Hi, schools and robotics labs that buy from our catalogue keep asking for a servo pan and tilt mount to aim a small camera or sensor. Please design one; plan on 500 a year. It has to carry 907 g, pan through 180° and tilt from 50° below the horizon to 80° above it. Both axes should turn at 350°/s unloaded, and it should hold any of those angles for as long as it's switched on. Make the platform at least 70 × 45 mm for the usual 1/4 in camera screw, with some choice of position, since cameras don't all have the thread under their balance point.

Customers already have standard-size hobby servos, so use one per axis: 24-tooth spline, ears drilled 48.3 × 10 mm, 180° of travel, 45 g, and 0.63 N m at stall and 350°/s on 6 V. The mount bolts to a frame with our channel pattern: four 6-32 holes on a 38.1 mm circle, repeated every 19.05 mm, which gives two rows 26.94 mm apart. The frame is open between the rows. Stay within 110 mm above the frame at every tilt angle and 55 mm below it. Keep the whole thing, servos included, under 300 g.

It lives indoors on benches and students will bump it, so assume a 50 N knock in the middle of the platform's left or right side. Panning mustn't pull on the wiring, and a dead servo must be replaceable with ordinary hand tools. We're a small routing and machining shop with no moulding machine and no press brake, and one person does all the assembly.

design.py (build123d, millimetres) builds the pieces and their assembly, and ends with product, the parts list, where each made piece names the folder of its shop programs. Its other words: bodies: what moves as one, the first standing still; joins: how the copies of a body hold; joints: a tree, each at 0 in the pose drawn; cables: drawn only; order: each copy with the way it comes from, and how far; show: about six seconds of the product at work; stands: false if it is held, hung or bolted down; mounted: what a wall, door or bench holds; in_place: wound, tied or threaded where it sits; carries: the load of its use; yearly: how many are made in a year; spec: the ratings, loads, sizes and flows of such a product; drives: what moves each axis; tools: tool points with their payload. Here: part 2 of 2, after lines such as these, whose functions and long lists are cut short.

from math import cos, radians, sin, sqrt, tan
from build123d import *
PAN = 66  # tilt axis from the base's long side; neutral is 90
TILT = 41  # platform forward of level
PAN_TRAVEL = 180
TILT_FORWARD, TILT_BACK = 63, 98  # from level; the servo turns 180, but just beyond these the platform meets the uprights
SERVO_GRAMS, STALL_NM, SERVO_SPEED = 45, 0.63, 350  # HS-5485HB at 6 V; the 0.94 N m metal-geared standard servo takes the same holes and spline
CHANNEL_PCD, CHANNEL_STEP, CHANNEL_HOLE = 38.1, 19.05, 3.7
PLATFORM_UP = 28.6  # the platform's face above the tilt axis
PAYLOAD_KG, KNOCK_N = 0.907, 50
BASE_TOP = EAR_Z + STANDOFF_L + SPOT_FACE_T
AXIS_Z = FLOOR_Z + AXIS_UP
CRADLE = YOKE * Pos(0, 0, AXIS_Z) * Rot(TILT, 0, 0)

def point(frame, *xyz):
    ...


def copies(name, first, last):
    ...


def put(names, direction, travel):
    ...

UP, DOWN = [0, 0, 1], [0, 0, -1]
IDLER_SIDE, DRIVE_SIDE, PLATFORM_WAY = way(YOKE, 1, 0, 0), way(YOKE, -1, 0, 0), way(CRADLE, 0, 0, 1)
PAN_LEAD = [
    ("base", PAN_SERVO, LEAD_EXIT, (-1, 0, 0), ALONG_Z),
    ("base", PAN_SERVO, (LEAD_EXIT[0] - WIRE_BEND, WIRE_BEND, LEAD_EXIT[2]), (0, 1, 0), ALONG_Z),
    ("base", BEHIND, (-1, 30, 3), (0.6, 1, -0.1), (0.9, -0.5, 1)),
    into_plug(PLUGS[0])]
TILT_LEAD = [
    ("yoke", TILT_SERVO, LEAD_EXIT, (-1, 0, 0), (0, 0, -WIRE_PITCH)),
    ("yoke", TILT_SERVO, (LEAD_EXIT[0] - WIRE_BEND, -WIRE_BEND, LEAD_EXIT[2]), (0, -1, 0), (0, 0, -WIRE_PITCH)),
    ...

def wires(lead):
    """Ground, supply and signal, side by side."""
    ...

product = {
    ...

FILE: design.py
    "joints": [
        {"name": "pan", "type": "hinge", "on": "base", "moves": "yoke", "at": [0, 0, BASE_TOP], "axis": UP, "range": [90 - PAN - PAN_TRAVEL / 2, 90 - PAN + PAN_TRAVEL / 2]},
        {"name": "tilt", "type": "hinge", "on": "yoke", "moves": "cradle", "at": [0, 0, AXIS_Z], "axis": IDLER_SIDE, "range": [-TILT_BACK - TILT, TILT_FORWARD - TILT]},
    ],
    "drives": [  # a hobby servo is sold by its stall torque; a third of that is taken as steady
        {"joint": "pan", "by": ["Servo case-1", "Servo output-1"], "rated": STALL_NM / 3, "peak": STALL_NM, "speed": SERVO_SPEED},
        {"joint": "tilt", "by": ["Servo case-2", "Servo output-2"], "rated": STALL_NM / 3, "peak": STALL_NM, "speed": SERVO_SPEED},
    ],
    # The payload is the head's rating. On the face it asks up to 0.26 N m, 42% of stall: this servo holds it for good within 53 degrees of level, and briefly beyond.
    # For good over the whole range it holds 0.72 kg on the face, or 0.32 kg centred 35 above it.
    "tools": [{"on": "Top plate-1", "at": point(CRADLE, 0, 0, PLATFORM_UP), "payload_kg": PAYLOAD_KG}],
    # One rail: 6 V DC from the user's servo controller, allowing 2 A for each servo at stall; its supply switch is the stop.
    # Pan servo (motor, H-bridge and potentiometer in its case): controller channel 1, by Servo plug-1 and three wires.
    # Tilt servo (the same): channel 2, by Servo plug-2 and three wires, which are tied to the tie standoff and to the base, with a slack loop between.
    # There is no brake, fan or outside sensor.
    "cables": wires(PAN_LEAD) + wires(TILT_LEAD),
    "order": [  # 6-32 screws on ABS are tightened to 0.25 N m; their patches lock them
        {"put": ["Base plate-1"]},
        put(copies("Pan standoff", 1, 4), DOWN, 20),
        put(copies("Long screw", 1, 4), UP, 20),
        {"group": "pan bearing", "steps": [{"put": ["Bearing mount-1"]}, put(["Pan bearing outer ring-1", "Pan bearing inner ring-1"], UP, 15)]},
        put("@pan bearing", UP, 20),
        put(copies("Machine screw", 1, 4), UP, 20),
        put("Shaft hub-1", UP, 30),
        put(["Servo case-1", "Servo output-1", *copies("Servo case screw", 1, 4)], DOWN, 30),  # the hub lines the servo up before its screws are tightened
        put(copies("Machine screw", 5, 8), DOWN, 35),
        put("Centre screw-1", UP, 40),  # tightened: it clamps the hub on the shaft's end
        put("Yoke floor-1", UP, 20),
        put(copies("Long screw", 5, 8), UP, 20),
        {"group": "drive side", "steps": [
            {"put": ["Servo upright-1"]},
            put(["Servo case-2", "Servo output-2", *copies("Servo case screw", 5, 8)], IDLER_SIDE, 30),
            put(copies("Truss screw", 1, 4), IDLER_SIDE, 40),  # left a quarter turn loose until the cradle is closed
            put("Tie standoff-1", IDLER_SIDE, 20),
            put("Long screw-13", DRIVE_SIDE, 20),
            {"put": ["Cable tie-1"], "in_place": "tied"}]},
        put("@drive side", DRIVE_SIDE, 65),
        put("Floor screw-1", DRIVE_SIDE, 25),
        {"group": "idler side", "steps": [{"put": ["Bearing upright-1"]}, put(["Tilt bearing outer ring-1", "Tilt bearing inner ring-1"], IDLER_SIDE, 15)]},
        put("@idler side", IDLER_SIDE, 30),
        put(["Floor screw-2", "Long screw-14"], IDLER_SIDE, 25),
        {"group": "drive cheek", "steps": [{"put": ["Drive cheek-1"]}, put("Horn-1", IDLER_SIDE, 15), put(copies("Long screw", 9, 12), DRIVE_SIDE, 20)]},
        put("@drive cheek", DRIVE_SIDE, 25),
        put("Centre screw-2", DRIVE_SIDE, 25),
        {"group": "idler cheek", "steps": [
            {"put": ["Idler cheek-1"]},
            put("Stub axle-1", DRIVE_SIDE, 15),
            put("Long screw-15", IDLER_SIDE, 20),
            put("Thick spacer-1", DRIVE_SIDE, 20),
            put("Thin spacer-1", DRIVE_SIDE, 20)]},
        put("@idler cheek", IDLER_SIDE, 25),
        put("Top plate-1", PLATFORM_WAY, 25),
        put(copies("Flat screw", 1, 2), PLATFORM_WAY, 25),
        # The closed cradle lines the tilt servo up with the idler bearing. With the platform level, its screws are tightened through the access holes, the lower pair first.
        {"put": ["Base tie-1"], "in_place": "tied"},
        put(copies("Servo plug", 1, 2), UP, 20),  # the plugs come with the servos, and go into the user's controller last
    ],
    "show": [
        {"move": {"pan": -60, "tilt": -TILT}, "seconds": 1.2},
        {"move": {"pan": 110}, "seconds": 1.6},
        {"move": {"pan": 90 - PAN, "tilt": -TILT - 90}, "seconds": 1.2},
        {"move": {"tilt": 18}, "seconds": 1.4},
        {"move": {"pan": 0, "tilt": 0}, "seconds": 0.8},
    ],
    "carries": [{"on": ["Top plate-1"], "newtons": PAYLOAD_KG * 9.81}],
    "spec": {"grams": 156 + 2 * SERVO_GRAMS, "volts": 6,
             "loads": [{"joint": "pan", "newton_metres": STALL_NM}, {"joint": "tilt", "newton_metres": STALL_NM},
                       {"on": "Top plate-1", "newtons": KNOCK_N, "way": IDLER_SIDE}],
             "mates": [["Base plate-1", f"PCD {CHANNEL_PCD}"]]},  # the bearing mount takes this circle; the user's screws take the spare holes, on the channel's next circles
    "stands": False,
    "mounted": ["Base plate-1"],
}
